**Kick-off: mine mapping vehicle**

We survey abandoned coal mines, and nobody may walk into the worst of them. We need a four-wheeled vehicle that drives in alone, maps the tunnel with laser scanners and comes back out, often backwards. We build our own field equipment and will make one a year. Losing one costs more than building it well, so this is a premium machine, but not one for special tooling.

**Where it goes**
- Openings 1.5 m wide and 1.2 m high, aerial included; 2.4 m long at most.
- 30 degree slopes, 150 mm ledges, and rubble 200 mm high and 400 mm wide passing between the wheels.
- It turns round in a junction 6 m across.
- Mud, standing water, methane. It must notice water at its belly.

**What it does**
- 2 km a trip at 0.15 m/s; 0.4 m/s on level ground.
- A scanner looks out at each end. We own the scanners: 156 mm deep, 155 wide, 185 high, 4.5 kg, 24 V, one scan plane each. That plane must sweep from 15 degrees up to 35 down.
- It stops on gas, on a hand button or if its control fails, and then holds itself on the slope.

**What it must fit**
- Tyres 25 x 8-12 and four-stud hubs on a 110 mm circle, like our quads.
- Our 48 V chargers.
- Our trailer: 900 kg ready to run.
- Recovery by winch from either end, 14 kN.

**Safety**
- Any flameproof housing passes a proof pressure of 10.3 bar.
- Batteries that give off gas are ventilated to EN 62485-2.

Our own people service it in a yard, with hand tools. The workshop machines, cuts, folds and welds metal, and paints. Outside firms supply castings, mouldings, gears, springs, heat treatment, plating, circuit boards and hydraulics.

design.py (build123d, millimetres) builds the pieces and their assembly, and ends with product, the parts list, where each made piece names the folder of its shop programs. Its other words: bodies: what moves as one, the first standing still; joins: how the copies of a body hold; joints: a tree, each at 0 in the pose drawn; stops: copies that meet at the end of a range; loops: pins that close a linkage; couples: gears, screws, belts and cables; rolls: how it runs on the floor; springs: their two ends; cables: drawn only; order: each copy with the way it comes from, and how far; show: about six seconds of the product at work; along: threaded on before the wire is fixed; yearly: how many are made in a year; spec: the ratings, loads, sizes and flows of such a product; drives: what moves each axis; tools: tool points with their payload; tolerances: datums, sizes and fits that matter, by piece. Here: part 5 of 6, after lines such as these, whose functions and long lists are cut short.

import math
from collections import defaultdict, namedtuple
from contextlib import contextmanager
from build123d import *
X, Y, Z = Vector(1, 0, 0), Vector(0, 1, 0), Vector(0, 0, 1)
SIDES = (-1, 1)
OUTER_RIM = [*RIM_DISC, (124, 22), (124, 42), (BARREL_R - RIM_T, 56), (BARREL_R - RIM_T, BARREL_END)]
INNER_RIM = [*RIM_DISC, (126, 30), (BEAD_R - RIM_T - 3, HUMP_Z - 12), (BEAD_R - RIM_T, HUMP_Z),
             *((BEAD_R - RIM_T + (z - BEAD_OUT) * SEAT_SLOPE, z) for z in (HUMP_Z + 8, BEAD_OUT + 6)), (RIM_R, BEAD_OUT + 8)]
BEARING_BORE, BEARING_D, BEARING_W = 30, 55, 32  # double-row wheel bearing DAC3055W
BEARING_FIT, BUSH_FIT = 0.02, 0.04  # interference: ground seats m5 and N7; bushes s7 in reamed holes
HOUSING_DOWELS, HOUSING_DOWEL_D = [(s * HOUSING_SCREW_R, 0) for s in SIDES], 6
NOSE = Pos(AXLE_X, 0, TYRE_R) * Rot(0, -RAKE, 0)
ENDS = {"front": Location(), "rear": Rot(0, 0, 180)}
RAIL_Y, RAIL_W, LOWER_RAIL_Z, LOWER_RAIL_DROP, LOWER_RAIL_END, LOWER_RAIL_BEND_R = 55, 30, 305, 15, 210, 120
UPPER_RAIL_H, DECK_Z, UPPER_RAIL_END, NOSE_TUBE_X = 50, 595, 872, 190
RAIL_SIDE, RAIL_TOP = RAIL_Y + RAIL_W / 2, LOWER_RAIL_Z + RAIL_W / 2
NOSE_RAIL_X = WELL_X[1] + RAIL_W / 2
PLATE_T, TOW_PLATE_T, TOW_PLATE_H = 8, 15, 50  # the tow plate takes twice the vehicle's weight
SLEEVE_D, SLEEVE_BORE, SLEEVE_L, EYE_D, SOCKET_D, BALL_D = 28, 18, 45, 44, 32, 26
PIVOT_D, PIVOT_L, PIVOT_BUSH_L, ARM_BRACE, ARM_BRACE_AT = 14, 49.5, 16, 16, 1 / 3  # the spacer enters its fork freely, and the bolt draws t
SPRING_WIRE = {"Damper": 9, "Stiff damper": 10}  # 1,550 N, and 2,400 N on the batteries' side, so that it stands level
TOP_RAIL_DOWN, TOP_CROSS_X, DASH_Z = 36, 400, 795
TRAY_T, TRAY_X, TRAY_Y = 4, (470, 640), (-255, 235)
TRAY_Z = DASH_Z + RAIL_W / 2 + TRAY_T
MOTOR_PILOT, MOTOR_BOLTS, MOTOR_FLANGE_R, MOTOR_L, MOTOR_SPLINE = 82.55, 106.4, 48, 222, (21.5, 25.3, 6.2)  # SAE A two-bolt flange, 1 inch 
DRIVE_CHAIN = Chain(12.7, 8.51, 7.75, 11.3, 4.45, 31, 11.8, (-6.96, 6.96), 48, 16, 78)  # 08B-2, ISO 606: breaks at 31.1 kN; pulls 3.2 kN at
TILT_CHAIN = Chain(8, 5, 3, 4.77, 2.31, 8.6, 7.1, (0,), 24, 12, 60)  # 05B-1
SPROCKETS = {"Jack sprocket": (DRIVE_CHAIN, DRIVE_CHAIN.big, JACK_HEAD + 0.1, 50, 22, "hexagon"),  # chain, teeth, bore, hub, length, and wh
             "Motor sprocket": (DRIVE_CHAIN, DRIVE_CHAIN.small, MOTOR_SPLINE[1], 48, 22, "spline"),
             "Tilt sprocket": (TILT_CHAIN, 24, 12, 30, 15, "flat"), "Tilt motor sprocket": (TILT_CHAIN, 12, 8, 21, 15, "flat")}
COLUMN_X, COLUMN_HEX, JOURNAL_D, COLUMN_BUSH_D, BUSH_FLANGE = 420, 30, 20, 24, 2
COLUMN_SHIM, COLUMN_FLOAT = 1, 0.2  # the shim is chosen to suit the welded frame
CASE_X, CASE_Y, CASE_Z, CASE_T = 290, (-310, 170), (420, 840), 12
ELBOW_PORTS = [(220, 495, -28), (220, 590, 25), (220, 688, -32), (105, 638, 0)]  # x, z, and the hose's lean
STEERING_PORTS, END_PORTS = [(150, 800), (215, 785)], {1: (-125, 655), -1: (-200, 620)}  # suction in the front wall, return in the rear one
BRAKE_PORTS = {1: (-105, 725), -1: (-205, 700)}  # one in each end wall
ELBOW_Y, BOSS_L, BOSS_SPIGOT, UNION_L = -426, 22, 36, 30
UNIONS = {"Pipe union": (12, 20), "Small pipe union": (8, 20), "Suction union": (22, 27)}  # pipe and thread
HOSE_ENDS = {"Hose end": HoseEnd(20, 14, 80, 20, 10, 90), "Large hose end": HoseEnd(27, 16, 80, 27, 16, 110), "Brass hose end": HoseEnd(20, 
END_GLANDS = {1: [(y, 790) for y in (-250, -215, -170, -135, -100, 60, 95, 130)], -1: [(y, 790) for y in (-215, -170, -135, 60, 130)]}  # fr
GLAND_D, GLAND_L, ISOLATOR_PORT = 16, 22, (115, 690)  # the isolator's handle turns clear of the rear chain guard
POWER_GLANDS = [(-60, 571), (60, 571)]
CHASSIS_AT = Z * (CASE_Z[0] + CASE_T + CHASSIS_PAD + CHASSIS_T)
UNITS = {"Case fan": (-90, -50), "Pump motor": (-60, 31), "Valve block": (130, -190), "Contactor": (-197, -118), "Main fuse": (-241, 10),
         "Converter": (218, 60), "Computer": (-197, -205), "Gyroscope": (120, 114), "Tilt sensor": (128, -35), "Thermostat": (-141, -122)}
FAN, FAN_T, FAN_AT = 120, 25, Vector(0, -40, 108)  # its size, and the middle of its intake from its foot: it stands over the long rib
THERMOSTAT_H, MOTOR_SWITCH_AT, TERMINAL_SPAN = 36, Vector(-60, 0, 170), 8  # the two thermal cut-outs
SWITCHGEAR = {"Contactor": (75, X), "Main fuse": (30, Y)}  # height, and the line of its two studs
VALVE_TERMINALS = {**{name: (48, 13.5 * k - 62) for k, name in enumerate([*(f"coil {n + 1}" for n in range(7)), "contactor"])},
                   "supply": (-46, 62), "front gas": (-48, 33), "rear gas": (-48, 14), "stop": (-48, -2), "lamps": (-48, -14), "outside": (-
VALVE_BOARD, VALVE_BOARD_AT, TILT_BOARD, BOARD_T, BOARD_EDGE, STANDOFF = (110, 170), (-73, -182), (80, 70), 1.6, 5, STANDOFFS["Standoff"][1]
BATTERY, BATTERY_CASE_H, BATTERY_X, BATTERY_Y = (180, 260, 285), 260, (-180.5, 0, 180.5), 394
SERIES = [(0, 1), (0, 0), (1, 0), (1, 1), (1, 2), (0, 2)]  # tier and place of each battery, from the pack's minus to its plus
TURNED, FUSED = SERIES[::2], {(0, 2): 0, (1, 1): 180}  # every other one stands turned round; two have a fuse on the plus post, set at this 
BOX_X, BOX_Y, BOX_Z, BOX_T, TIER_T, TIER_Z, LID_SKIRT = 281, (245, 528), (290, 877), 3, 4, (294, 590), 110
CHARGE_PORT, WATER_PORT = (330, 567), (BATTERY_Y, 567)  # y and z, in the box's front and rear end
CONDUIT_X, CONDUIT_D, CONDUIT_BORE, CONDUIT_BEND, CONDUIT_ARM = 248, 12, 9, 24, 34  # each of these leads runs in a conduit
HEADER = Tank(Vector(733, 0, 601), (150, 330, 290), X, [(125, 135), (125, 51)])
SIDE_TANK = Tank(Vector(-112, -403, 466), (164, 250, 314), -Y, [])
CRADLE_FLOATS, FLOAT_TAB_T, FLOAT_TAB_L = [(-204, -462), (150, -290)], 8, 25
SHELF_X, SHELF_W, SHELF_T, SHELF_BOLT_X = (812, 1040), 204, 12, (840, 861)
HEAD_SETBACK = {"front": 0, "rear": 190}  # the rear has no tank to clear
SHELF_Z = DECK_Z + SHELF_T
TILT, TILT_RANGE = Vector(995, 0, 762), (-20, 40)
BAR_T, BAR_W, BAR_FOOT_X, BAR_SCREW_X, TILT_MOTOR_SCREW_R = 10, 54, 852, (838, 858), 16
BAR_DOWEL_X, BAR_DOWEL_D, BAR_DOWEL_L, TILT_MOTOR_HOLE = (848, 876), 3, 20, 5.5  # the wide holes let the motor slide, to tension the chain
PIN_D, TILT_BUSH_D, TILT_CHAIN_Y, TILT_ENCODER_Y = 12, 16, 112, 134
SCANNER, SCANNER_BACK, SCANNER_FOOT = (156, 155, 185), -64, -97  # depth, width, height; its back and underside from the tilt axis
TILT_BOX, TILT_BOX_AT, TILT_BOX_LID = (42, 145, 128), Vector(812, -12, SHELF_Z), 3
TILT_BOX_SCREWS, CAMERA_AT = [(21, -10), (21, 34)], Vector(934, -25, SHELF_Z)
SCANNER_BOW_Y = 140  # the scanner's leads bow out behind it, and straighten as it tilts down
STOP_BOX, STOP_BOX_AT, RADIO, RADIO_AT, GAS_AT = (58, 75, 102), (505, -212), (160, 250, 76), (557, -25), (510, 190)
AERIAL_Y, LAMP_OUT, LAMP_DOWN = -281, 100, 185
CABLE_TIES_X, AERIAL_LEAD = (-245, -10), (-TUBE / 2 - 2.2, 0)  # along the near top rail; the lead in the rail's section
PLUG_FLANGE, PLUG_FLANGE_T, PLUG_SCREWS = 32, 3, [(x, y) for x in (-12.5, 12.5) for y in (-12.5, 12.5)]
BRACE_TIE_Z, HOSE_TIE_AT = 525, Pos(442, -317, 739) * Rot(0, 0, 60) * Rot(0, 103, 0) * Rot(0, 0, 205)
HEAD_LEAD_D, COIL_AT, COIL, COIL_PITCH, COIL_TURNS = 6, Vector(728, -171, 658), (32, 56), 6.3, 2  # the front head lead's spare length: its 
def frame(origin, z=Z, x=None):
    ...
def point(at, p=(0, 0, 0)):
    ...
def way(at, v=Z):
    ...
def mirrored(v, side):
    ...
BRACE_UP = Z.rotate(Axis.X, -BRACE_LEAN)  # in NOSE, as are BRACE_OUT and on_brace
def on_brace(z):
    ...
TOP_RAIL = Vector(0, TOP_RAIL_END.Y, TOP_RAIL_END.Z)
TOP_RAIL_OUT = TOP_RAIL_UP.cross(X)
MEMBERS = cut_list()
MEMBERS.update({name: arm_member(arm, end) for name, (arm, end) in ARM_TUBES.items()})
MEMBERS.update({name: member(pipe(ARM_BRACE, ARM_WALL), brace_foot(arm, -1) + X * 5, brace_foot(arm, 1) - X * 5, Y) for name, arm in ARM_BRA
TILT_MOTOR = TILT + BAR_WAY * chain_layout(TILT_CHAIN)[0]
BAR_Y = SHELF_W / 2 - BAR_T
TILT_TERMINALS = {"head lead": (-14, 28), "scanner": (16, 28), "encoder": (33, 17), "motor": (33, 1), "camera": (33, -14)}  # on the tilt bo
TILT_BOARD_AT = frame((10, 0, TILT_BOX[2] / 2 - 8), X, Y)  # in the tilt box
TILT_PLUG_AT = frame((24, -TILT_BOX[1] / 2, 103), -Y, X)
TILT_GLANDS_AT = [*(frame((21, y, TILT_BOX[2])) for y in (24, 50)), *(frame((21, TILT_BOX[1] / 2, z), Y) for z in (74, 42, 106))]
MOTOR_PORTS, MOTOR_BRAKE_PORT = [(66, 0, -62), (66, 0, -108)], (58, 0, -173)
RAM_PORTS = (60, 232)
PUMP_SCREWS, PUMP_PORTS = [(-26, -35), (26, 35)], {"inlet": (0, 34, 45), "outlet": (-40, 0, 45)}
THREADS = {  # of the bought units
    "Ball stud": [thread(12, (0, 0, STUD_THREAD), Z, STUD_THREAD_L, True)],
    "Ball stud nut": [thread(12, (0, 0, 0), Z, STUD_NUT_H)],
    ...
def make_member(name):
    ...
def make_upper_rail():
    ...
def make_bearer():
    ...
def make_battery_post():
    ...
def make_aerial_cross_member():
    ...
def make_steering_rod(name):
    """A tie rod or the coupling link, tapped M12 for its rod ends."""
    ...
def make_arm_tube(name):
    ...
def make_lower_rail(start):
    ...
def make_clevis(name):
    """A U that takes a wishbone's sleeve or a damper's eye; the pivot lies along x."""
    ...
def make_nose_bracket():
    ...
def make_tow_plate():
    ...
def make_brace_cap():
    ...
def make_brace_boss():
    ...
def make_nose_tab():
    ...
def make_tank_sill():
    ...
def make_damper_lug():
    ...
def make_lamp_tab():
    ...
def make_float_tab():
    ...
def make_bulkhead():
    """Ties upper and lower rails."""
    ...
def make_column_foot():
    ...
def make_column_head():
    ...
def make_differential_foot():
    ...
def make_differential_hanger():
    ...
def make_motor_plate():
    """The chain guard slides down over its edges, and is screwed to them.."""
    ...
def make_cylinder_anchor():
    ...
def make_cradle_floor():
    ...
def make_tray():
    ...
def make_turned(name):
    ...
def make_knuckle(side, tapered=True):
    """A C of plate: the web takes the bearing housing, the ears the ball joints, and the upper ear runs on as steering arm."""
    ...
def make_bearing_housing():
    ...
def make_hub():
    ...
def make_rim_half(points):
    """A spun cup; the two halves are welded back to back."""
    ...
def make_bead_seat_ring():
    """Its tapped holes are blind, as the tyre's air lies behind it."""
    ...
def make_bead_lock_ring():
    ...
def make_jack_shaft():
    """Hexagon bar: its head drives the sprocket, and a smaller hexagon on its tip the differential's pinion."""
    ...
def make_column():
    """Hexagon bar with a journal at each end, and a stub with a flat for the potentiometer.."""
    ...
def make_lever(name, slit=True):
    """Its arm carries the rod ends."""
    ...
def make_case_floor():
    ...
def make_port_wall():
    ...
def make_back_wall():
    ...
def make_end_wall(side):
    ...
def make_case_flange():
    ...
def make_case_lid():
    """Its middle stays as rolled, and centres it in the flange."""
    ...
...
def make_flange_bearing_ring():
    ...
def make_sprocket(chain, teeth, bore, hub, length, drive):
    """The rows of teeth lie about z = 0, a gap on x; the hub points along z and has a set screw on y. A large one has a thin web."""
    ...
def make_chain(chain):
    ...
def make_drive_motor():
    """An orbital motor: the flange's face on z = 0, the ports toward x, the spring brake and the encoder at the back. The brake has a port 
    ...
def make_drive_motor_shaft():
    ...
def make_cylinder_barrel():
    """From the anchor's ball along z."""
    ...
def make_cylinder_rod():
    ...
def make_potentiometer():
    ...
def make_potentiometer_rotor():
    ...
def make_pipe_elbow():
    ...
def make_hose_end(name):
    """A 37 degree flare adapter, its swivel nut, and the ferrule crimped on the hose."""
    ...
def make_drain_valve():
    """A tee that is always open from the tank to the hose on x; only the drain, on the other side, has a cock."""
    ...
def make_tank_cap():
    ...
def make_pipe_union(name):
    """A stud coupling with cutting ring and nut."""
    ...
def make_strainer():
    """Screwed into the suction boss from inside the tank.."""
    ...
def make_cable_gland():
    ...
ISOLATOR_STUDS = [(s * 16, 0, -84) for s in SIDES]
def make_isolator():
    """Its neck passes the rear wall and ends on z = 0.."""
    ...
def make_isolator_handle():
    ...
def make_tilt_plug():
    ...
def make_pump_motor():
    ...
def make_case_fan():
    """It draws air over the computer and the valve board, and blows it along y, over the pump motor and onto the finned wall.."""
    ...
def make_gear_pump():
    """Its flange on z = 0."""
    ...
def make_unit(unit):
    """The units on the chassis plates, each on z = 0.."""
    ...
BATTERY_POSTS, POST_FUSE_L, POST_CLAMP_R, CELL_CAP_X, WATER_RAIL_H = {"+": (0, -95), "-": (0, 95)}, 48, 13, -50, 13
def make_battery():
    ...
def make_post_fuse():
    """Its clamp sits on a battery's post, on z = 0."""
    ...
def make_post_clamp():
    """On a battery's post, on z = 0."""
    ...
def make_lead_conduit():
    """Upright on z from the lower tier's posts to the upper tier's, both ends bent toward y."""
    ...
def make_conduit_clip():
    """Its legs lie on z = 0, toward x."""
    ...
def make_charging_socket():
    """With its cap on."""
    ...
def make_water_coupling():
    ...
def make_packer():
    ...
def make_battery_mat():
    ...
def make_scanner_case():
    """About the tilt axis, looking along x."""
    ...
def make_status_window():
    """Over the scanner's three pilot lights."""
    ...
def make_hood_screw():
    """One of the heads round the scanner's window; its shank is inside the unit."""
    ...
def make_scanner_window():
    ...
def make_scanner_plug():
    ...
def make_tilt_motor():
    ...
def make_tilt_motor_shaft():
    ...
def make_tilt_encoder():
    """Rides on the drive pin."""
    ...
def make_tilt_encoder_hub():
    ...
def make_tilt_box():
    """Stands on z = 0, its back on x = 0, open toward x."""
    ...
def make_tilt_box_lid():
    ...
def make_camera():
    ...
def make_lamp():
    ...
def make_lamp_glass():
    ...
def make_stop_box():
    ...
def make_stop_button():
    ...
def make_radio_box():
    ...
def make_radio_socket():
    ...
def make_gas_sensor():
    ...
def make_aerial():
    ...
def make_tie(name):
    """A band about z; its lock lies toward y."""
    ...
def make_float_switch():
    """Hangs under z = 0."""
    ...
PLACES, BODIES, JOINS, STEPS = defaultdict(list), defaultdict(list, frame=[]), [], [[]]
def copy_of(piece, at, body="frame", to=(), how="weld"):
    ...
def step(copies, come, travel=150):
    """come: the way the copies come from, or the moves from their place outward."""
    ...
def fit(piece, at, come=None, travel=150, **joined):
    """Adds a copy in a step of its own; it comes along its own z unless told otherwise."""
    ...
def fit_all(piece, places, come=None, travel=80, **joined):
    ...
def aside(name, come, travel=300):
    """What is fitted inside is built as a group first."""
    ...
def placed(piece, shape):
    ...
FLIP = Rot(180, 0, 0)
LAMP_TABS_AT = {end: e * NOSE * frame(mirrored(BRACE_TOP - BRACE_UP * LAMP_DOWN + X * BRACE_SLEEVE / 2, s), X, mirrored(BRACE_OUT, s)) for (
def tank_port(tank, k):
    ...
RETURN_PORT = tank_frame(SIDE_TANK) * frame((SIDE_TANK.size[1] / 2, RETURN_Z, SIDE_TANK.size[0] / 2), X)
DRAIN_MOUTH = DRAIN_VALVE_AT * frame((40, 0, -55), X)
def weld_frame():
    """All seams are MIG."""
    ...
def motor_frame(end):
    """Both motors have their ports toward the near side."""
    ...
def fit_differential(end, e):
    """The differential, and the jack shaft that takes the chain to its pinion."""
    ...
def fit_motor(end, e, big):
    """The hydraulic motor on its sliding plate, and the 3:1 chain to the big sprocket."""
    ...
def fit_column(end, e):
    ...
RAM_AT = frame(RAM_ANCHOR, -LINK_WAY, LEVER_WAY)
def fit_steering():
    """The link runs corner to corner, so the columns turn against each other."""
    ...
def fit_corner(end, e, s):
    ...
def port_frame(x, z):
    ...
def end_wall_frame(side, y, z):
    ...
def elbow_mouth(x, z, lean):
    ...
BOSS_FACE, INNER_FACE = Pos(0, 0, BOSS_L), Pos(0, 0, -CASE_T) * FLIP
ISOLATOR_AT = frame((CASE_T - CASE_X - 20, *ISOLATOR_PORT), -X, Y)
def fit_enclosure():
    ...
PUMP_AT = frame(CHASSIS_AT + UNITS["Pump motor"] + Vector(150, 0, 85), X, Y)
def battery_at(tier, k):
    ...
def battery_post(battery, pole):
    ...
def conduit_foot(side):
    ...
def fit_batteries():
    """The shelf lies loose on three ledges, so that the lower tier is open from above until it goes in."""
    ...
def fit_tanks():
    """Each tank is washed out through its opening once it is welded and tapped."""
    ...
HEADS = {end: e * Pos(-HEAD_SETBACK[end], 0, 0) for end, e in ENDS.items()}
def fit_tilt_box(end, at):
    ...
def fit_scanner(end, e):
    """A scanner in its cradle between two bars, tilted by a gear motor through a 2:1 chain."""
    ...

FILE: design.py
def fit_head(end, e):
    """The head is built on its shelf at the bench, and bolted to the upper rails."""
    ahead, box_at = way(e, X), e * Pos(TILT_BOX_AT)
    under = lambda places: [e * Pos(p.X, p.Y, DECK_Z) * FLIP for p in map(Vector, places)]
    studs = [(x, s * RAIL_Y) for x in SHELF_BOLT_X for s in SIDES]
    with aside(f"{end} head", [Z * 66, ahead * 500]):
        shelf = fit("Shelf", e * Pos(0, 0, DECK_Z))
        fit_all("Countersunk screw M8x75", [e * Pos(*p, SHELF_Z) for p in studs])
        fit_tilt_box(end, box_at)
        fit("Camera", e * Pos(CAMERA_AT))
        fit_all("Screw M5x20", under([TILT_BOX_AT + p for p in TILT_BOX_SCREWS] + [CAMERA_AT + t["from"] for t in THREADS["Camera"]]))
        fit_scanner(end, e)
        fit_all("Bar dowel", [e * Pos(x, s * (BAR_Y + BAR_T / 2), DECK_Z) for x in BAR_DOWEL_X for s in SIDES], -Z, to=[shelf], how="press")
        fit_all("Screw M6x25", under([(x, s * (BAR_Y + BAR_T / 2)) for x in BAR_SCREW_X for s in SIDES]))
    for x, y in studs[::-1]:
        fit("Lock nut M8", e * Pos(x, y, DECK_Z - UPPER_RAIL_H) * FLIP, [-Z * 15, ahead * (5 + HEAD_SETBACK[end] / 2), way(e, -Y * y), ahead * 300])
    fit("Tilt plug", box_at * TILT_PLUG_AT)
    fit_all("Screw M3x8", [box_at * TILT_PLUG_AT * Pos(*p, PLUG_FLANGE_T) for p in PLUG_SCREWS])
    for gland in TILT_GLANDS_AT[:2]:
        fit("Cable gland", box_at * gland, travel=15)


def scanner_plug(side):
    return Pos(SCANNER_BACK + 25, side * 20, SCANNER_FOOT + SCANNER[2] - 20)


STOP_AT, RADIO_BOX_AT = Pos(*STOP_BOX_AT, TRAY_Z), Pos(*RADIO_AT, TRAY_Z)
AERIAL_AT = Pos(-TOP_CROSS_X, AERIAL_Y, MEMBERS["Top cross member"].at.position.Z + RAIL_W / 2)
LAMPS_AT = {end: at * Pos(LAMP_OUT, 0, 5) for end, at in LAMP_TABS_AT.items()}
RADIO_SOCKET_AT = RADIO_BOX_AT * frame((53, -RADIO[1] / 2, 30), -Y, X)
FLOATS_AT = [Pos(*p, RAIL_TOP - PLATE_T) for p in CRADLE_FLOATS]
COIL_POINTS = [COIL_AT + (COIL[0] * math.sin(math.radians(a)), -COIL_PITCH * a / 360, COIL[1] * math.cos(math.radians(a))) for a in range(45, 360 * COIL_TURNS, 60)]


def on_near_rail(x):
    """In the near top rail's section: x outward, y up."""
    return frame(mirrored(TOP_RAIL, -1) + X * x, -X, mirrored(TOP_RAIL_OUT, -1))


def fit_sensors():
    def screw_down(piece, at):
        fit_all("Screw M6x12", [at * Pos(t["from"]) * Pos(0, 0, -TRAY_T) * FLIP for t in THREADS[piece]], travel=20)

    step([copy_of("Radio box", RADIO_BOX_AT), copy_of("Radio socket", RADIO_SOCKET_AT)], Z)
    screw_down("Radio box", RADIO_BOX_AT)
    step([copy_of("Stop box", STOP_AT), copy_of("Stop button", STOP_AT * frame((STOP_BOX[0] / 2, 0, 60), X))], Z)
    screw_down("Stop box", STOP_AT)
    for e in ENDS.values():
        fit("Gas sensor", e * Pos(*GAS_AT, TRAY_Z))
        screw_down("Gas sensor", e * Pos(*GAS_AT, TRAY_Z))
    fit("Aerial", AERIAL_AT)
    fit("Lock nut M8", AERIAL_AT * Pos(0, 0, -RAIL_W) * FLIP, travel=25)
    for at in LAMPS_AT.values():
        step([copy_of("Lamp", at), copy_of("Lamp glass", at)], way(at))
        fit("Screw M8x18", at * Pos(0, 0, -5) * FLIP, travel=30)
    FLOATS_AT.extend(at * Pos(FLOAT_TAB_L, 0, 0) for at in PLACES["Float tab"])
    fit_all("Float switch", FLOATS_AT, -Z)


weld_frame()
JACK_SPROCKETS = {end: fit_differential(end, e) for end, e in ENDS.items()}
for end, e in ENDS.items():
    fit_column(end, e)
fit_steering()
for end, e in ENDS.items():
    for s in SIDES:
        fit_corner(end, e, s)
    fit_motor(end, e, JACK_SPROCKETS[end])
fit_enclosure()
fit_tanks()
fit_batteries()
for end, e in HEADS.items():
    fit_head(end, e)
fit_sensors()


# ---------------------------------------------------------------- hoses, pipes and cables

def run(d, finish, *corners, r=0, gripped=0, end_on="frame", carried=1):
    """A hose or cable round the given corners, bent to r where there is room, and straight where its ends are gripped; its last points are carried by the body it ends on."""
    p = [Vector(c) for c in corners]
    legs = [b - a for a, b in zip(p, p[1:])]
    halves = [0, *(math.tan(math.radians(a.get_angle(b)) / 2) for a, b in zip(legs, legs[1:])), 0]
    room = [(leg.length - gripped * (0 in (a, b))) / max(a + b, 0.01) for leg, a, b in zip(legs, halves, halves[1:])]
    radii = [0, *(min(r or 5 * d, a, b) for a, b in zip(room, room[1:])), 0]
    marks = []
    for k, leg in enumerate(legs):
        along = leg.normalized()
        for at in (p[k] + along * radii[k] * halves[k], p[k + 1] - along * radii[k + 1] * halves[k + 1]):
            if not marks or (at - marks[-1][0]).length > d / 2:
                marks.append((at, along))
    bodies = ["frame"] * (len(marks) - carried) + [end_on] * carried
    return {"d": d, "finish": finish, "through": [[body, tuple(at), tuple(along)] for body, (at, along) in zip(bodies, marks)]}


def leaving(at, start, reach):
    """Two points on a fitting's axis: in its mouth, and out in front of it."""
    return point(at, Z * start), point(at, Z * (start + reach))


def entering(at, start, reach):
    return leaving(at, start, reach)[::-1]


def on_unit(unit, x, y, z):
    return CHASSIS_AT + UNITS[unit] + Vector(x, y, z)


def above(p, z):
    return Vector(p.X, p.Y, z)


def jumper(d, finish, a, b, z):
    """From one upright terminal to another, over the height z."""
    return run(d, finish, a, above(a, z), above(b, z), b)


RUBBER, GREY, WHITE, RED, PIPE = "black rubber", "#55585c rubber", "white plastic", "red plastic", "zinc steel"


def hose(kind, finish, a, out, via, into, b, **carried):
    """Between two hose ends of a kind, nowhere bent tighter than its maker allows."""
    end = HOSE_ENDS[kind]
    seat = 0.65 * end.length
    return run(end.hose, finish, *leaving(a, seat, out), *via, *entering(b, seat, into), r=1.3 * end.bend, gripped=end.length - seat, **carried)


def oil_hoses():
    """Pressure to the two motors, their brakes and the cylinder; return through the side tank and the header tank to the pump. Thin oil, ISO VG 15, about 20 l.
    The pump's 13.5 l/min run at 0.8 m/s in the large hoses, and lose 0.1 bar in each at 10 C."""
    elbow = [elbow_mouth(*port) for port in ELBOW_PORTS]
    front, rear = ([motor_frame(end) * frame(p, X) for p in MOTOR_PORTS] for end in ENDS)
    case_port = {s: end_wall_frame(s, *END_PORTS[s]) * BOSS_FACE for s in SIDES}
    header = [tank_port(HEADER, k) * BOSS_FACE for k in range(len(HEADER.ports))]
    steering = [port_frame(*p) * BOSS_FACE for p in STEERING_PORTS]
    ram = [RAM_AT * frame((34, 0, z + 12), X) for z in RAM_PORTS]
    brake_port = {s: end_wall_frame(s, *p) * BOSS_FACE for s, p in BRAKE_PORTS.items()}
    brake = {end: motor_frame(end) * frame(MOTOR_BRAKE_PORT, X) for end in ENDS}
    tied = lambda side, along: point(HOSE_TIE_AT, (side, 0, along))
    return [
        hose("Hose end", RUBBER, elbow[0], 62, [(167, -391, 760), tied(-10, -72), tied(-10, 30)], 48, front[0]),
        hose("Hose end", RUBBER, elbow[1], 148, [tied(10, -22), tied(10, 34)], 84, front[1]),
        hose("Hose end", RUBBER, elbow[2], 91, [(14, -373, 854), (-149, -388, 880), (-433, -390, 840)], 130, rear[0]),
        hose("Hose end", RUBBER, elbow[3], 126, [(-145, -376, 842), (-481, -432, 840)], 145, rear[1]),
        hose("Hose end", RUBBER, case_port[-1], 135, [(-490, -300, 675)], 160, RETURN_PORT * BOSS_FACE),
        hose("Large hose end", GREY, DRAIN_MOUTH, 84, [(129, -391, 414), (287, -368, 440), (255, -343, 714), (304, -388, 840), (437, -334, 917), (419, -190, 866)], 144, header[0]),
        hose("Large hose end", RUBBER, header[1], 70, [], 70, case_port[1]),
        hose("Brass hose end", RUBBER, steering[0], 74, [(330, -404, 826), (400, -300, 815), (385, -270, 660), (352, -200, 470), (352, -200, 404), (170, -212, 404)], 60, ram[0], end_on="cylinder", carried=2),
        hose("Brass hose end", RUBBER, steering[1], 69, [(315, -396, 799), (371, -306, 789), (365, -275, 650), (333, -222, 480), (332, -212, 375)], 66, ram[1], end_on="cylinder", carried=2),
        hose("Brass hose end", RUBBER, brake_port[1], 60, [(480, -100, 715)], 70, brake["front"]),
        hose("Brass hose end", RUBBER, brake_port[-1], 60, [(-480, -215, 740)], 80, brake["rear"]),
    ]


def oil_pipes():
    """Inside the enclosure, from the units' own ports to the unions in the walls.."""
    block_at = lambda x, y, z: on_unit("Valve block", x, y, z)
    grip = UNION_L - 8
    wall = lambda x, z: (x, CASE_Y[0] + CASE_T + grip, z)
    (a, b, c, e), (left, right) = (p[:2] for p in ELBOW_PORTS), STEERING_PORTS
    inlet, outlet = (point(PUMP_AT, p) for p in PUMP_PORTS.values())
    suction, (y, z) = Vector(CASE_X - CASE_T - grip, *END_PORTS[1]), END_PORTS[-1]
    front, rear = (Vector(s * (CASE_X - CASE_T - grip), *BRAKE_PORTS[s]) for s in (1, -1))
    return [
        run(UNIONS["Suction union"][0], PIPE, suction, suction - X * 72, above(inlet, suction.Z + 14), inlet, gripped=8),
        run(12, PIPE, outlet, outlet - Y * 25, block_at(5, 90, 60), block_at(5, 40, 60)),
        run(12, PIPE, block_at(77, 0, 190), block_at(77, 0, 240), (-150, -214, 710), (-200, y, z), (CASE_T + grip - CASE_X, y, z)),
        run(12, PIPE, (a[0], block_at(0, -40, 0).Y, a[1]), wall(*a)),
        run(12, PIPE, block_at(90, -31, 80), above(block_at(90, -31, 0), b[1]), wall(*b), r=38),
        run(12, PIPE, block_at(90, 32, 80), above(block_at(90, 32, 0), c[1]), wall(*c), r=38),
        run(12, PIPE, block_at(-100, -25, 62), block_at(-138, -25, 62), (-8, -215, e[1]), (e[0], -215, e[1]), wall(*e)),
        *(run(8, PIPE, block_at(dx, -40, 30), block_at(dx, -96, 30), block_at(dx, -96, 195), (port[0], -238, 735), (port[0], -238, port[1]), wall(*port), r=28) for dx, port in ((5, left), (60, right))),
        run(8, PIPE, block_at(70, 40, 40), block_at(70, 80, 40), block_at(70, 80, 130), (150, -138, 680), front - X * 90, front, r=28, gripped=8),
        run(8, PIPE, block_at(-100, 25, 62), block_at(-139, 25, 62), (-10, -165, 661), (-133, -135, 700), rear + X * 52, rear, r=28, gripped=8),
    ]


def battery_link(a, b):
    """From one battery's plus to the next one's minus: along the tier, or through a conduit to the other tier."""
    plus, minus = battery_post(a, "+"), battery_post(b, "-")
    if a[0] == b[0]:
        along = (minus - plus).normalized()
        return run(8, RUBBER, plus + along * (POST_FUSE_L if a in FUSED else POST_CLAMP_R), minus - along * POST_CLAMP_R)
    side = 1 if plus.X > 0 else -1
    foot = conduit_foot(side)
    arm = lambda post: [post + X * side * POST_CLAMP_R, *[Vector(foot.X, post.Y, post.Z)] * (post.Y > BATTERY_Y), above(foot, post.Z)]
    return run(8, RUBBER, *arm(plus), *arm(minus)[::-1], r=CONDUIT_BEND)

def power_leads():
    """Six batteries in series, plus to minus; then the post fuse, isolator, main fuse and contactor to the pump motor."""
    pack_minus, pack_plus, (minus, plus) = battery_post(SERIES[0], "-"), battery_post(SERIES[-1], "+"), POWER_GLANDS
    stud = lambda unit, s: on_unit(unit, 0, 0, SWITCHGEAR[unit][0] + 14) + SWITCHGEAR[unit][1] * s * 16
    motor_minus, motor_plus = (on_unit("Pump motor", x, 0, 172) for x in (-125, -100))
    switch_in, switch_out = (point(ISOLATOR_AT, p) for p in ISOLATOR_STUDS[::-1])
    through = lambda gland, z: [(gland[0], pack_plus.Y, gland[1]), (gland[0], 128, gland[1]), (gland[0], 128, z)]
    converter = lambda x: on_unit("Converter", x, 45, 52)
    socket = lambda dy: [(BOX_X - 25, CHARGE_PORT[0] + dy, CHARGE_PORT[1] - 5), (BOX_X - 10, CHARGE_PORT[0] + dy, CHARGE_PORT[1] - 3)]
    return [
        run(8, RED, pack_plus - X * POST_FUSE_L, *through(plus, 650), (plus[0], 90, 700), (-40, 90, 700), switch_in + X * 80, switch_in),
        run(8, RUBBER, pack_minus - X * POST_CLAMP_R, *through(minus, 670), above(motor_minus, 670), motor_minus),
        *(battery_link(a, b) for a, b in zip(SERIES, SERIES[1:])),
        run(8, RED, switch_out, switch_out + X * 50, (-164, 26, 725), above(stud("Main fuse", 1), 725), stud("Main fuse", 1)),
        run(8, RED, stud("Main fuse", -1), above(stud("Main fuse", -1), 650), (-202, -55, 650), above(stud("Contactor", -1), 650), stud("Contactor", -1)),
        jumper(8, RED, stud("Contactor", 1), motor_plus, 680),
        run(4, RED, stud("Contactor", -1) - Z * 6 - Y * 4, on_unit("Contactor", -16, -22, 83), on_unit("Contactor", -16, -22, 215), (-100, -100, 690), above(converter(-18), 690), converter(-18)),
        run(4, RUBBER, motor_minus - Z * 6 - Y * 5, (-185, 0, 640), (-100, 0, 650), (100, 70, 650), above(converter(18), 650), converter(18)),
        run(6, RED, pack_plus + Vector(-34, 10, -4), (170, 334, 560), *socket(4)),  # charging, 10 mm2
        run(6, RUBBER, pack_minus + Vector(9, 9, 3), (40, 326, 574), (200, 326, 574), (232, 326, 562), *socket(-4)),
    ]


def water_hoses():
    """From the coupling along the lower tier's watering rails, and from the first of these up to the upper tier's.."""
    lower, upper = (z + BATTERY_CASE_H + WATER_RAIL_H + 3 for z in TIER_Z)
    rail = lambda tier, k: point(battery_at(tier, k), X * CELL_CAP_X).X
    x, back = 9 - BOX_X, conduit_foot(-1).Y
    return [run(6, WHITE, (10 - BOX_X, *WATER_PORT), (x + 26, BATTERY_Y, lower), (rail(0, 2), BATTERY_Y, lower)),
            run(6, WHITE, (rail(0, 0), BATTERY_Y - 30, lower), (x + 14, BATTERY_Y - 30, lower), (x, back, lower), (x, back, upper), (x, BATTERY_Y, upper), (rail(1, 2), BATTERY_Y, upper), r=20)]


def valve_terminal(name):
    return CHASSIS_AT + VALVE_BOARD_AT + VALVE_TERMINALS[name] + Z * (STANDOFF + BOARD_T)


def computer_port(k):
    return on_unit("Computer", 35 - 14 * (k % 6), (-40, -26, 28)[k // 6], 91.6)


def inside_wiring():
    coils = [on_unit("Valve block", x + 5, s * 72, 125) for s in SIDES[::-1] for x in (-70, -20, 30)]
    converter = lambda x: on_unit("Converter", x, -45, 52)
    thermostat = [on_unit("Thermostat", s * TERMINAL_SPAN / 2, 0, THERMOSTAT_H) for s in SIDES]
    winding = [on_unit("Pump motor", *MOTOR_SWITCH_AT) + Y * s * TERMINAL_SPAN / 2 for s in SIDES]
    stop_loop = [valve_terminal("stop") + Y * s * TERMINAL_SPAN / 2 for s in SIDES]
    return [
        jumper(2.5, WHITE, stop_loop[1], thermostat[0], 545),
        jumper(2.5, WHITE, thermostat[1], winding[0], 660),
        run(2.5, WHITE, winding[1], above(winding[1], 668), (-135, -188, 668), (-135, -188, 540), above(stop_loop[0], 510), stop_loop[0]),
        jumper(3, GREY, on_unit("Case fan", *FAN_AT) + Vector(10 - FAN / 2, FAN_T / 2, FAN / 2), computer_port(16), 668),
        jumper(6, GREY, converter(-18), valve_terminal("supply"), 675),
        jumper(4, GREY, converter(6), computer_port(17), 735),
        jumper(5, GREY, computer_port(0), valve_terminal("computer"), 590),
        jumper(6, GREY, computer_port(7), valve_terminal("outside"), 605),
        jumper(4, GREY, on_unit("Gyroscope", -15, 0, 45), computer_port(12), 722),
        run(4, GREY, on_unit("Tilt sensor", -20, 0, 26), on_unit("Tilt sensor", -20, 0, 170), (-110, -130, 640), above(computer_port(13), 640), computer_port(13)),
        run(4, GREY, valve_terminal("contactor"), above(valve_terminal("contactor"), 530), on_unit("Contactor", 50, -10, 60), on_unit("Contactor", 26, -8, 60)),
        *(jumper(4, GREY, valve_terminal(f"coil {k + 1}"), coil, 655 + 5 * k) for k, coil in enumerate(coils)),
        run(4, GREY, valve_terminal("coil 7"), above(valve_terminal("coil 7"), 510), on_unit("Valve block", -120, 70, 25), on_unit("Valve block", -96, 70, 25)),
    ]


def from_case(side, gland, terminal, level):
    """The way of a lead from its terminal inside, under the lid, out through a gland of an end wall."""
    y, z = END_GLANDS[side][gland]
    return [terminal, above(terminal, level), (side * (CASE_X - 85), y, level), (side * (CASE_X - 42), y, z), (side * (CASE_X + GLAND_L + 26), y, z)]


def tilt_terminal(end, name, x=0, y=0):
    return point(HEADS[end] * Pos(TILT_BOX_AT) * TILT_BOARD_AT, Vector(TILT_TERMINALS[name]) + (x, y, BOARD_T + 7))


def into_tilt_box(end):
    plug, terminal = HEADS[end] * Pos(TILT_BOX_AT) * TILT_PLUG_AT, tilt_terminal(end, "head lead")
    return [*entering(plug, -8, 96), above(terminal, plug.position.Z), terminal]


def head_leads(end):
    """From the tilt box to the scanner's two plugs, with slack for the tilt, and to gear motor, camera and encoder."""
    e = HEADS[end]
    glands = [e * Pos(TILT_BOX_AT) * at for at in TILT_GLANDS_AT]
    own = lambda *points: [point(e, p) for p in points]
    leads = [run(5, finish, tilt_terminal(end, "scanner", 3 * s), *leaving(gland, -14, 56), *own((880, SCANNER_BOW_Y + 8 * s, 790), (900, SCANNER_BOW_Y + 8 * s, 860)), *entering(e * Pos(TILT) * scanner_plug(s), 42, 22), end_on=f"{end} tilt", carried=2)
             for s, gland, finish in zip(SIDES, glands, (WHITE, RUBBER))]
    motor_way = own((833, 102, 720), (871, 88, 700), (871, -58, 700), TILT_MOTOR + Y * -58, TILT_MOTOR + Y * (BAR_Y - 131))
    camera_way = own((833, 112, 722), (866, 94, 712), (866, -66, 712), (866, -76, 645), CAMERA_AT + Vector(-12, -52, 18), CAMERA_AT + Vector(-12, -14, 18))
    encoder_way = own(TILT + Vector(-70, TILT_ENCODER_Y + 10, 0), TILT + Vector(-19, TILT_ENCODER_Y + 10, 0))
    ways = (("motor", 57, motor_way), ("camera", 66, camera_way), ("encoder", 101, encoder_way))
    return leads + [run(5, RUBBER, tilt_terminal(end, name), *leaving(gland, -18, reach), *via) for gland, (name, reach, via) in zip(glands[2:], ways)]


def float_leads(first, order):
    """The float switches of one end hang on one lead, from each to the next."""
    tops = [point(FLOATS_AT[k], Z * 14) for k in order]
    return [run(5, RUBBER, *first, above(tops[0] - Y * 2, 372), tops[0] - Y * 2), *(jumper(3, RUBBER, a + Y * 2, b - Y * 2, 347) for a, b in zip(tops, tops[1:]))]


def front_head_lead():
    return run(HEAD_LEAD_D, WHITE, *from_case(1, 2, computer_port(1), 744), (440, -176, 756), (600, -182, 770), (672, -171, 716), *COIL_POINTS, (745, -186, 712), *into_tilt_box("front"), r=40)


def fit_ties():
    """Round the near top rail and its rear brace, the front motor's hoses, and both turns of the head lead's coil."""
    ties = [copy_of("Cable tie", on_near_rail(x), to=["Top rail-1"], how="tie") for x in CABLE_TIES_X]
    ties.append(copy_of("Brace tie", ENDS["rear"] * NOSE * frame(on_brace(BRACE_TIE_Z), BRACE_UP, X), to=["Brace sleeve-4"], how="tie"))
    ties.append(copy_of("Hose tie", HOSE_TIE_AT))
    for corner in COIL_POINTS[3:5]:
        at, along = min(((Vector(at), Vector(along)) for _, at, along in front_head_lead()["through"]), key=lambda mark: (mark[0] - corner).length)
        ties.append(copy_of("Lead tie", frame(at - Y * COIL_PITCH / 2, along, along.cross(Y).cross(along))))
    STEPS[-1].append({"put": ties, "in_place": "tied"})


def signal_leads():
    gas = {end: point(e, (GAS_AT[0] - 30, GAS_AT[1], TRAY_Z + 20)) for end, e in ENDS.items()}
    encoder = {end: point(motor_frame(end), (0, 0, 11 - MOTOR_L)) + Z * 24 for end in ENDS}
    lamp = {end: entering(at * frame((0, 0, 10), -X), 14, 55) for end, at in LAMPS_AT.items()}
    stop, pot = point(STOP_AT, (-STOP_BOX[0] / 2 - 16, 0, 30)), Vector(COLUMN_X, -19, DECK_Z + PLATE_T + 14)
    aerial = point(AERIAL_AT, -Z * 40)
    return [
        *float_leads([*from_case(1, 0, computer_port(6), 738), (338, -268, 700), (303, -285, 600), (303, -285, 372)], (1, 2, 4, 3)),
        run(5, RUBBER, *from_case(1, 1, valve_terminal("stop"), 736), (385, -205, 852), (450, stop.Y, stop.Z), stop),
        front_head_lead(),
        run(5, WHITE, *from_case(1, 3, computer_port(2), 752), (385, -110, 790), (470, -70, 790), (530, -140, 772), (605, -160, 775), (625, -215, 790), (662, -215, 795), (662, -215, 844), *entering(RADIO_SOCKET_AT, 22, 42)),
        run(5, RUBBER, *from_case(1, 4, computer_port(3), 760), (395, -90, 750), (398, -90, pot.Z), (pot.X, -55, pot.Z), pot),
        run(5, RUBBER, *from_case(1, 5, computer_port(4), 768), above(encoder["front"], 770), encoder["front"]),
        run(5, RUBBER, *from_case(1, 6, valve_terminal("front gas"), 776), gas["front"] - X * 50, gas["front"]),
        run(5, RUBBER, *from_case(1, 7, valve_terminal("lamps") - Y * 3.5, 784), (420, 200, 775), (612, 240, 775), *lamp["front"]),
        *float_leads([*from_case(-1, 0, computer_port(14), 762), (-338, -250, 700), (-303, -285, 600), (-303, -285, 372), (-255, -320, 372), (-252, -395, 372), (-212, -410, 372)], (0, 6, 7, 5)),
        run(5, RUBBER, *from_case(-1, 1, valve_terminal("rear gas"), 782), gas["rear"] + X * 50, gas["rear"]),
        run(5, RUBBER, *from_case(-1, 2, computer_port(10), 728), above(encoder["rear"], 770), encoder["rear"]),
        run(HEAD_LEAD_D, WHITE, *from_case(-1, 3, computer_port(15), 770), (-480, 130, 770), (-590, 185, 720), *into_tilt_box("rear"), r=40),
        run(5, RUBBER, *from_case(-1, 4, valve_terminal("lamps") + Y * 3.5, 788), (-420, 200, 775), (-612, 240, 775), *lamp["rear"]),
        run(4, RUBBER, point(RADIO_BOX_AT, (-RADIO[0] / 2, -95, 50)), (420, -120, 864), *(point(on_near_rail(x), AERIAL_LEAD) for x in (300, -330)), (-362, -302, 868), above(aerial, 858), aerial),
    ]


# Supply rails, all insulated from the frame
#   48 V: six 8 V batteries, with a fuse of 150 A in the middle of the upper tier (for a short between the two conduits' leads) and one on the pack's plus; isolator, main fuse 125 A;
#     through the contactor to the pump motor (25 A at 0.15 m/s, 65 A rated, 80 A at the relief valve), and to the converter (8 A);
#     the charging socket (40 A, fused) hangs on the pack behind the post fuse
#   24 V, 14 A, inside the enclosure only: converter to computer (and by it to gyroscope, tilt sensor and the fan, 0.2 A) and valve board; fused 0.5 A to the two flameproof gas sensors
#   SAFE, 24 V, 4 A: relay K2 on the valve board, held in through the alarm contacts of both gas sensors. It feeds all else that lies outside: lamps (fuse 2.5 A), stop loop (0.25 A), and by the
#     computer's distribution board (4 A, and a fuse to each lead) scanners, cameras, tilt logic, radio, encoders, potentiometer and floats. On gas, or on a broken lead, all of it is dead, whatever the computer does
#   LIVE, 24 V, 7 A: relay K1, whose coil runs from SAFE through the two thermal cut-outs, the stop button and the watchdog. It feeds the contactor, the valves and (fuse 2.5 A) both tilt motors; without it the pump stops and the spring brakes close.
#     The watchdog drops it 50 ms after the computer's last word. Stop, heat, gas and watchdog all clear a flip-flop, which the computer reads and only a new order to start sets again
#   5 V, 0.2 A: a switching regulator on the valve board and on each tilt board, for their logic and the tilt encoders
# Drivers and inputs
#   pump motor: contactor, its coil (0.4 A) on the valve board
#   thermal cut-outs: from the stop terminal through the thermostat (70 C) and the switch in the motor's winding (130 C), and back to a crimped splice with one core of the stop lead; its other core ends on that terminal
#   drive motors and cylinder: six proportional coils (1.25 A each, three at a time) and the series valve (0.8 A) on the valve board, pulsed at 100 Hz by the computer; each valve meters its own flow,
#     so a slipping axle takes none from the other
#   brakes: a shuttle in the valve block takes the higher drive pressure, between the spools and the counterbalance valves, and a line leads it to each brake. With the coils dead, the spools centre
#     and open that side to the tank, so the springs close the brakes whatever pressure the slope keeps in the motors
#   lamps (0.85 A each): valve board; tilt motors (0.5 A, limited to 0.9 A) and their absolute encoders: DRV8871 and ATtiny on the tilt board; SAFE, LIVE and RS-485 in the white head lead
#   scanners and cameras: 24 V and one data pair through the tilt board; the scanner's second pair and the video go straight to four more poles of the tilt plug
#   drive encoders, steering potentiometer, eight floats, gyroscope, tilt sensor, radio: the computer's inputs, a lead each, but one for the four floats of each end
CABLES = oil_hoses() + oil_pipes() + power_leads() + water_hoses() + inside_wiring() + signal_leads() + [lead for end in ENDS for lead in head_leads(end)]
fit_ties()


if __name__ == "__main__":
    assembly = Compound(children=[
        *placed("Lower rail", make_lower_rail(0)),  # Lower rail
        *placed("Nose rail", make_lower_rail(NOSE_RAIL_X)),  # Nose rail
        *placed("Inner rail", make_member("Inner rail")),  # Inner rail
        *placed("Well cross tube", make_member("Well cross tube")),  # Well cross tube
        *placed("Well side tube", make_member("Well side tube")),  # Well side tube
        *placed("Nose tube", make_member("Nose tube")),  # Nose tube
        *placed("Splice bar", make_member("Splice bar")),  # Splice bar
        *placed("Brace stub", make_member("Brace stub")),  # Brace stub
        *placed("Brace", make_member("Brace")),  # Brace
        *placed("Brace sleeve", make_member("Brace sleeve")),  # Brace sleeve
        *placed("Dash bar", make_member("Dash bar")),  # Dash bar
        *placed("Top rail", make_member("Top rail")),  # Top rail
        *placed("Top cross member", make_member("Top cross member")),  # Top cross member
        *placed("Cross member", make_member("Cross member")),  # Cross member
        *placed("Straight upright", make_member("Straight upright")),  # Straight upright
        *placed("Leaning upright", make_member("Leaning upright")),  # Leaning upright
        *placed("Straight knee", make_member("Straight knee")),  # Straight knee
        *placed("Leaning knee", make_member("Leaning knee")),  # Leaning knee
        *placed("Guard bar", make_member("Guard bar")),  # Guard bar
        *placed("Bearer sleeve", make_member("Bearer sleeve")),  # Bearer sleeve
        *placed("Post sleeve", make_member("Post sleeve")),  # Post sleeve
        *placed("Post tie", make_member("Post tie")),  # Post tie
        *placed("Rail sleeve", make_member("Rail sleeve")),  # Rail sleeve
        *placed("Tank leg", make_member("Tank leg")),  # Tank leg
        *placed("Upper rail", make_upper_rail()),  # Upper rail
        *placed("Bearer", make_bearer()),  # Bearer
        *placed("Battery post", make_battery_post()),  # Battery post
        *placed("Aerial cross member", make_aerial_cross_member()),  # Aerial cross member
        *placed("Short clevis", make_clevis("Short clevis")),  # Short clevis
        *placed("Lower front clevis", make_clevis("Lower front clevis")),  # Lower front clevis
        *placed("Upper front clevis", make_clevis("Upper front clevis")),  # Upper front clevis
        *placed("Upper rear clevis", make_clevis("Upper rear clevis")),  # Upper rear clevis
        *placed("Nose bracket", make_nose_bracket()),  # Nose bracket
        *placed("Tow plate", make_tow_plate()),  # Tow plate
        *placed("Brace cap", make_brace_cap()),  # Brace cap
        *placed("Brace boss", make_brace_boss()),  # Brace boss
        *placed("Nose tab", make_nose_tab()),  # Nose tab
        *placed("Tank sill", make_tank_sill()),  # Tank sill
        *placed("Damper lug", make_damper_lug()),  # Damper lug
        *placed("Lamp tab", make_lamp_tab()),  # Lamp tab
        *placed("Float tab", make_float_tab()),  # Float tab
        *placed("Bulkhead", make_bulkhead()),  # Bulkhead
        *placed("Column foot", make_column_foot()),  # Column foot
        *placed("Column head", make_column_head()),  # Column head
        *placed("Differential foot", make_differential_foot()),  # Differential foot
        *placed("Differential hanger", make_differential_hanger()),  # Differential hanger
        *placed("Motor plate", make_motor_plate()),  # Motor plate
        *placed("Chain guard", make_chain_guard()),  # Chain guard
        *placed("Cylinder anchor", make_cylinder_anchor()),  # Cylinder anchor
        *placed("Cradle floor", make_cradle_floor()),  # Cradle floor
        *placed("Tray", make_tray()),  # Tray
        *placed("Lower arm tube A", make_arm_tube("Lower arm tube A")),  # Lower arm tube A
        *placed("Lower arm tube B", make_arm_tube("Lower arm tube B")),  # Lower arm tube B
        *placed("Upper arm tube A", make_arm_tube("Upper arm tube A")),  # Upper arm tube A
        *placed("Upper arm tube B", make_arm_tube("Upper arm tube B")),  # Upper arm tube B
        *placed("Lower arm brace", make_arm_tube("Lower arm brace")),  # Lower arm brace
        *placed("Upper arm brace", make_arm_tube("Upper arm brace")),  # Upper arm brace
        *placed("Pivot sleeve", make_turned("Pivot sleeve")),  # Pivot sleeve
        *placed("Ball joint eye", make_turned("Ball joint eye")),  # Ball joint eye
        *placed("Left knuckle", make_knuckle(1)),  # Left knuckle
        *placed("Right knuckle", make_knuckle(-1)),  # Right knuckle
        *placed("Bearing housing", make_bearing_housing()),  # Bearing housing
        *placed("Hub", make_hub()),  # Hub
        *placed("Hub cap", make_turned("Hub cap")),  # Hub cap
        *placed("Outer rim", make_rim_half(OUTER_RIM)),  # Outer rim
        *placed("Inner rim", make_rim_half(INNER_RIM)),  # Inner rim
        *placed("Bead seat ring", make_bead_seat_ring()),  # Bead seat ring
        *placed("Bead lock ring", make_bead_lock_ring()),  # Bead lock ring
        *placed("Jack shaft", make_jack_shaft()),  # Jack shaft
        *placed("Column", make_column()),  # Column
        *placed("Lower column spacer", make_member("Lower column spacer")),  # Lower column spacer
        *placed("Middle column spacer", make_member("Middle column spacer")),  # Middle column spacer
        *placed("Steering lever", make_lever("Steering lever")),  # Steering lever
        *placed("Idler lever", make_lever("Idler lever")),  # Idler lever
        *placed("Pitman arm", make_lever("Pitman arm")),  # Pitman arm
        *placed("Tie rod", make_steering_rod("Tie rod")),  # Tie rod
        *placed("Coupling link", make_steering_rod("Coupling link")),  # Coupling link
        *placed("Case floor", make_case_floor()),  # Case floor
        *placed("Port wall", make_port_wall()),  # Port wall
        *placed("Back wall", make_back_wall()),  # Back wall
        *placed("Front wall", make_end_wall(1)),  # Front wall
        *placed("Rear wall", make_end_wall(-1)),  # Rear wall
        *placed("Case flange", make_case_flange()),  # Case flange
        *placed("Case lid", make_case_lid()),  # Case lid
        *placed("Long rib", make_long_rib()),  # Long rib
        *placed("Cross rib", make_cross_rib()),  # Cross rib
        *placed("Lid rib", make_lid_rib()),  # Lid rib
        *placed("Case fin", make_case_fin()),  # Case fin
        *placed("Lid handle", make_lid_handle()),  # Lid handle
        *placed("Corner strip", make_corner_strip()),  # Corner strip
        *placed("Chassis pad", make_chassis_pad()),  # Chassis pad
        *placed("Chassis plate", make_chassis_plate("Chassis plate")),  # Chassis plate
        *placed("Pump plate", make_chassis_plate("Pump plate")),  # Pump plate
        *placed("Tank boss", make_turned("Tank boss")),  # Tank boss
        *placed("Large tank boss", make_turned("Large tank boss")),  # Large tank boss
        *placed("Case boss", make_turned("Case boss")),  # Case boss
        *placed("Large case boss", make_turned("Large case boss")),  # Large case boss
        *placed("Valve board", make_board(VALVE_BOARD)),  # Valve board
        *placed("Tilt board", make_board(TILT_BOARD)),  # Tilt board
        *placed("Battery box", make_battery_box()),  # Battery box
        *placed("Screw pad", make_screw_pad()),  # Screw pad
        *placed("Battery stop", make_ledge("Battery stop")),  # Battery stop
        *placed("Back ledge", make_ledge("Back ledge")),  # Back ledge
        *placed("Front ledge", make_ledge("Front ledge")),  # Front ledge
        *placed("Side ledge", make_ledge("Side ledge")),  # Side ledge
        *placed("Shelf lip", make_ledge("Shelf lip")),  # Shelf lip
        *placed("Battery floor", make_battery_tier(False)),  # Battery floor
        *placed("Battery shelf", make_battery_tier(True)),  # Battery shelf
        *placed("Battery door", make_battery_door()),  # Battery door
        *placed("Battery lid", make_battery_lid()),  # Battery lid
        *placed("Header floor", make_header_floor()),  # Header floor
        *placed("Header wrap", make_tank_wrap(HEADER)),  # Header wrap
        *placed("Header wall", make_tank_wall(HEADER)),  # Header wall
        *placed("Side tank floor", make_side_tank_floor()),  # Side tank floor
        *placed("Side tank wrap", make_tank_wrap(SIDE_TANK)),  # Side tank wrap
        *placed("Side tank wall", make_tank_wall(SIDE_TANK)),  # Side tank wall
        *placed("Header top", make_header_top()),  # Header top
        *placed("Header deck", make_header_deck()),  # Header deck
        *placed("Side tank lid", make_side_tank_lid()),  # Side tank lid
        *placed("Side tank ring", make_side_tank_ring()),  # Side tank ring
        *placed("Header ring", make_header_ring()),  # Header ring
        *placed("Header hatch", make_header_hatch()),  # Header hatch
        *placed("Side tank gasket", make_gasket("Side tank")),  # Side tank gasket
        *placed("Header gasket", make_gasket("Header")),  # Header gasket
        *placed("Pad", make_pad()),  # Pad
        *placed("Shelf", make_shelf()),  # Shelf
        *placed("Tilt bar", make_tilt_bar(False)),  # Tilt bar
        *placed("Tilt motor bar", make_tilt_bar(True)),  # Tilt motor bar
        *placed("Tilt guard", make_tilt_guard()),  # Tilt guard
        *placed("Scanner cradle", make_scanner_cradle()),  # Scanner cradle
        *placed("Tilt pin", make_turned("Tilt pin")),  # Tilt pin
        *placed("Stop pin", make_turned("Stop pin")),  # Stop pin
        *placed("Tilt drive pin", make_tilt_drive_pin()),  # Tilt drive pin
        *placed("Tyre", make_tyre()),  # Tyre
        *placed("Tyre valve", make_tyre_valve()),  # Tyre valve
        *placed("Ball socket", make_ball_socket()),  # Ball socket
        *placed("Ball stud", make_ball_stud()),  # Ball stud
        *placed("Ball stud nut", make_ball_stud_nut()),  # Ball stud nut
        *placed("Rod end", make_rod_end()),  # Rod end
        *placed("Rod end ball", make_rod_end_ball()),  # Rod end ball
        *placed("Inner joint", make_inner_joint()),  # Inner joint
        *placed("Snap ring", make_snap_ring()),  # Snap ring
        *placed("Half shaft", make_half_shaft()),  # Half shaft
        *placed("Outer joint", make_outer_joint()),  # Outer joint
        *placed("Boot", make_boot()),  # Boot
        *placed("Large boot clamp", make_boot_clamp("Large boot clamp")),  # Large boot clamp
        *placed("Small boot clamp", make_boot_clamp("Small boot clamp")),  # Small boot clamp
        *placed("Damper body", make_damper_body()),  # Damper body
        *placed("Damper rod", make_damper_rod()),  # Damper rod
        *placed("Damper spring", make_spring(SPRING_WIRE["Damper"])),  # Damper spring
        *placed("Stiff damper body", make_damper_body()),  # Stiff damper body
        *placed("Stiff damper rod", make_damper_rod()),  # Stiff damper rod
        *placed("Stiff damper spring", make_spring(SPRING_WIRE["Stiff damper"])),  # Stiff damper spring
        *placed("Differential case", make_differential_case()),  # Differential case
        *placed("Differential carrier", make_differential_carrier()),  # Differential carrier
        *placed("Differential pinion", make_differential_pinion()),  # Differential pinion

        *placed("Wheel bearing outer ring", make_sleeve(40.1, BEARING_D, BEARING_W)),  # Wheel bearing outer ring
        *placed("Wheel bearing inner ring", make_sleeve(BEARING_BORE, 40, BEARING_W)),  # Wheel bearing inner ring
        *placed("Flange bearing", make_flange_bearing()),  # Flange bearing
        *placed("Flange bearing ring", make_flange_bearing_ring()),  # Flange bearing ring
        *placed("Drive motor", make_drive_motor()),  # Drive motor
        *placed("Drive motor shaft", make_drive_motor_shaft()),  # Drive motor shaft
        *placed("Cylinder barrel", make_cylinder_barrel()),  # Cylinder barrel
        *placed("Cylinder rod", make_cylinder_rod()),  # Cylinder rod
        *placed("Potentiometer", make_potentiometer()),  # Potentiometer
        *placed("Potentiometer rotor", make_potentiometer_rotor()),  # Potentiometer rotor
        *placed("Tilt motor", make_tilt_motor()),  # Tilt motor
        *placed("Tilt motor shaft", make_tilt_motor_shaft()),  # Tilt motor shaft
        *placed("Tilt encoder", make_tilt_encoder()),  # Tilt encoder
        *placed("Tilt encoder hub", make_tilt_encoder_hub()),  # Tilt encoder hub
        *placed("Jack sprocket", make_sprocket(*SPROCKETS["Jack sprocket"])),  # Jack sprocket
        *placed("Motor sprocket", make_sprocket(*SPROCKETS["Motor sprocket"])),  # Motor sprocket
        *placed("Tilt sprocket", make_sprocket(*SPROCKETS["Tilt sprocket"])),  # Tilt sprocket
        *placed("Tilt motor sprocket", make_sprocket(*SPROCKETS["Tilt motor sprocket"])),  # Tilt motor sprocket
        *placed("Drive chain", make_chain(DRIVE_CHAIN)),  # Drive chain
        *placed("Tilt chain", make_chain(TILT_CHAIN)),  # Tilt chain
        *placed("Pivot bush", make_sleeve(PIVOT_D + 0.06, SLEEVE_BORE + BUSH_FIT, PIVOT_BUSH_L, 24, BUSH_FLANGE)),  # Pivot bush
        *placed("Pivot spacer", make_pivot_spacer()),  # Pivot spacer
        *placed("Column bush", make_sleeve(JOURNAL_D, COLUMN_BUSH_D + BUSH_FIT, PLATE_T, 42, BUSH_FLANGE)),  # Column bush
        *placed("Column shim", make_sleeve(JOURNAL_D + 0.1, 28, COLUMN_SHIM)),  # Column shim
        *placed("Tilt bush", make_sleeve(PIN_D + 0.02, TILT_BUSH_D + BUSH_FIT, BAR_T, 22, BUSH_FLANGE)),  # Tilt bush
        *placed("Pipe elbow", make_pipe_elbow()),  # Pipe elbow
        *placed("Hose end", make_hose_end("Hose end")),  # Hose end
        *placed("Large hose end", make_hose_end("Large hose end")),  # Large hose end
        *placed("Brass hose end", make_hose_end("Brass hose end")),  # Brass hose end
        *placed("Small hose end", make_hose_end("Small hose end")),  # Small hose end
        *placed("Drain valve", make_drain_valve()),  # Drain valve
        *placed("Filler cap", make_tank_cap()),  # Filler cap
        *placed("Relief cap", make_tank_cap()),  # Relief cap
        *placed("Pipe union", make_pipe_union("Pipe union")),  # Pipe union
        *placed("Small pipe union", make_pipe_union("Small pipe union")),  # Small pipe union
        *placed("Suction union", make_pipe_union("Suction union")),  # Suction union
        *placed("Strainer", make_strainer()),  # Strainer
        *placed("Cable gland", make_cable_gland()),  # Cable gland
        *placed("Gland nut", make_panel_nut(GLAND_D)),  # Gland nut
        *placed("Isolator nut", make_panel_nut(20)),  # Isolator nut
        *placed("Isolator", make_isolator()),  # Isolator
        *placed("Isolator handle", make_isolator_handle()),  # Isolator handle
        *placed("Tilt plug", make_tilt_plug()),  # Tilt plug
        *placed("Pump motor", make_pump_motor()),  # Pump motor
        *placed("Gear pump", make_gear_pump()),  # Gear pump
        *placed("Valve block", make_unit("Valve block")),  # Valve block
        *placed("Contactor", make_unit("Contactor")),  # Contactor
        *placed("Main fuse", make_unit("Main fuse")),  # Main fuse
        *placed("Converter", make_unit("Converter")),  # Converter
        *placed("Computer", make_unit("Computer")),  # Computer
        *placed("Case fan", make_case_fan()),  # Case fan
        *placed("Thermostat", make_unit("Thermostat")),  # Thermostat
        *placed("Gyroscope", make_unit("Gyroscope")),  # Gyroscope
        *placed("Tilt sensor", make_unit("Tilt sensor")),  # Tilt sensor
        *placed("Battery", make_battery()),  # Battery
        *placed("Post fuse", make_post_fuse()),  # Post fuse
        *placed("Post clamp", make_post_clamp()),  # Post clamp
        *placed("Lead conduit", make_lead_conduit()),  # Lead conduit
        *placed("Conduit clip", make_conduit_clip()),  # Conduit clip
        *placed("Charging socket", make_charging_socket()),  # Charging socket
        *placed("Water coupling", make_water_coupling()),  # Water coupling
        *placed("Packer", make_packer()),  # Packer
        *placed("Battery mat", make_battery_mat()),  # Battery mat
        *placed("Scanner case", make_scanner_case()),  # Scanner case
        *placed("Scanner window", make_scanner_window()),  # Scanner window
        *placed("Status window", make_status_window()),  # Status window
        *placed("Hood screw", make_hood_screw()),  # Hood screw
        *placed("Scanner plug", make_scanner_plug()),  # Scanner plug
        *placed("Tilt box", make_tilt_box()),  # Tilt box
        *placed("Tilt box lid", make_tilt_box_lid()),  # Tilt box lid
        *placed("Camera", make_camera()),  # Camera
        *placed("Lamp", make_lamp()),  # Lamp
        *placed("Lamp glass", make_lamp_glass()),  # Lamp glass
        *placed("Stop box", make_stop_box()),  # Stop box
        *placed("Stop button", make_stop_button()),  # Stop button
        *placed("Radio box", make_radio_box()),  # Radio box
        *placed("Radio socket", make_radio_socket()),  # Radio socket
        *placed("Gas sensor", make_gas_sensor()),  # Gas sensor
        *placed("Aerial", make_aerial()),  # Aerial
        *placed("Cable tie", make_tie("Cable tie")),  # Cable tie
        *placed("Brace tie", make_tie("Brace tie")),  # Brace tie
        *placed("Hose tie", make_tie("Hose tie")),  # Hose tie
        *placed("Lead tie", make_tie("Lead tie")),  # Lead tie
        *placed("Float switch", make_float_switch()),  # Float switch
        *placed("Housing dowel", make_dowel(HOUSING_DOWEL_D, 18)),  # Housing dowel
        *placed("Bar dowel", make_dowel(BAR_DOWEL_D, BAR_DOWEL_L)),  # Bar dowel
        *placed("Standoff", make_standoff("Standoff")),  # Standoff
        *placed("Tilt guard standoff", make_standoff("Tilt guard standoff")),  # Tilt guard standoff
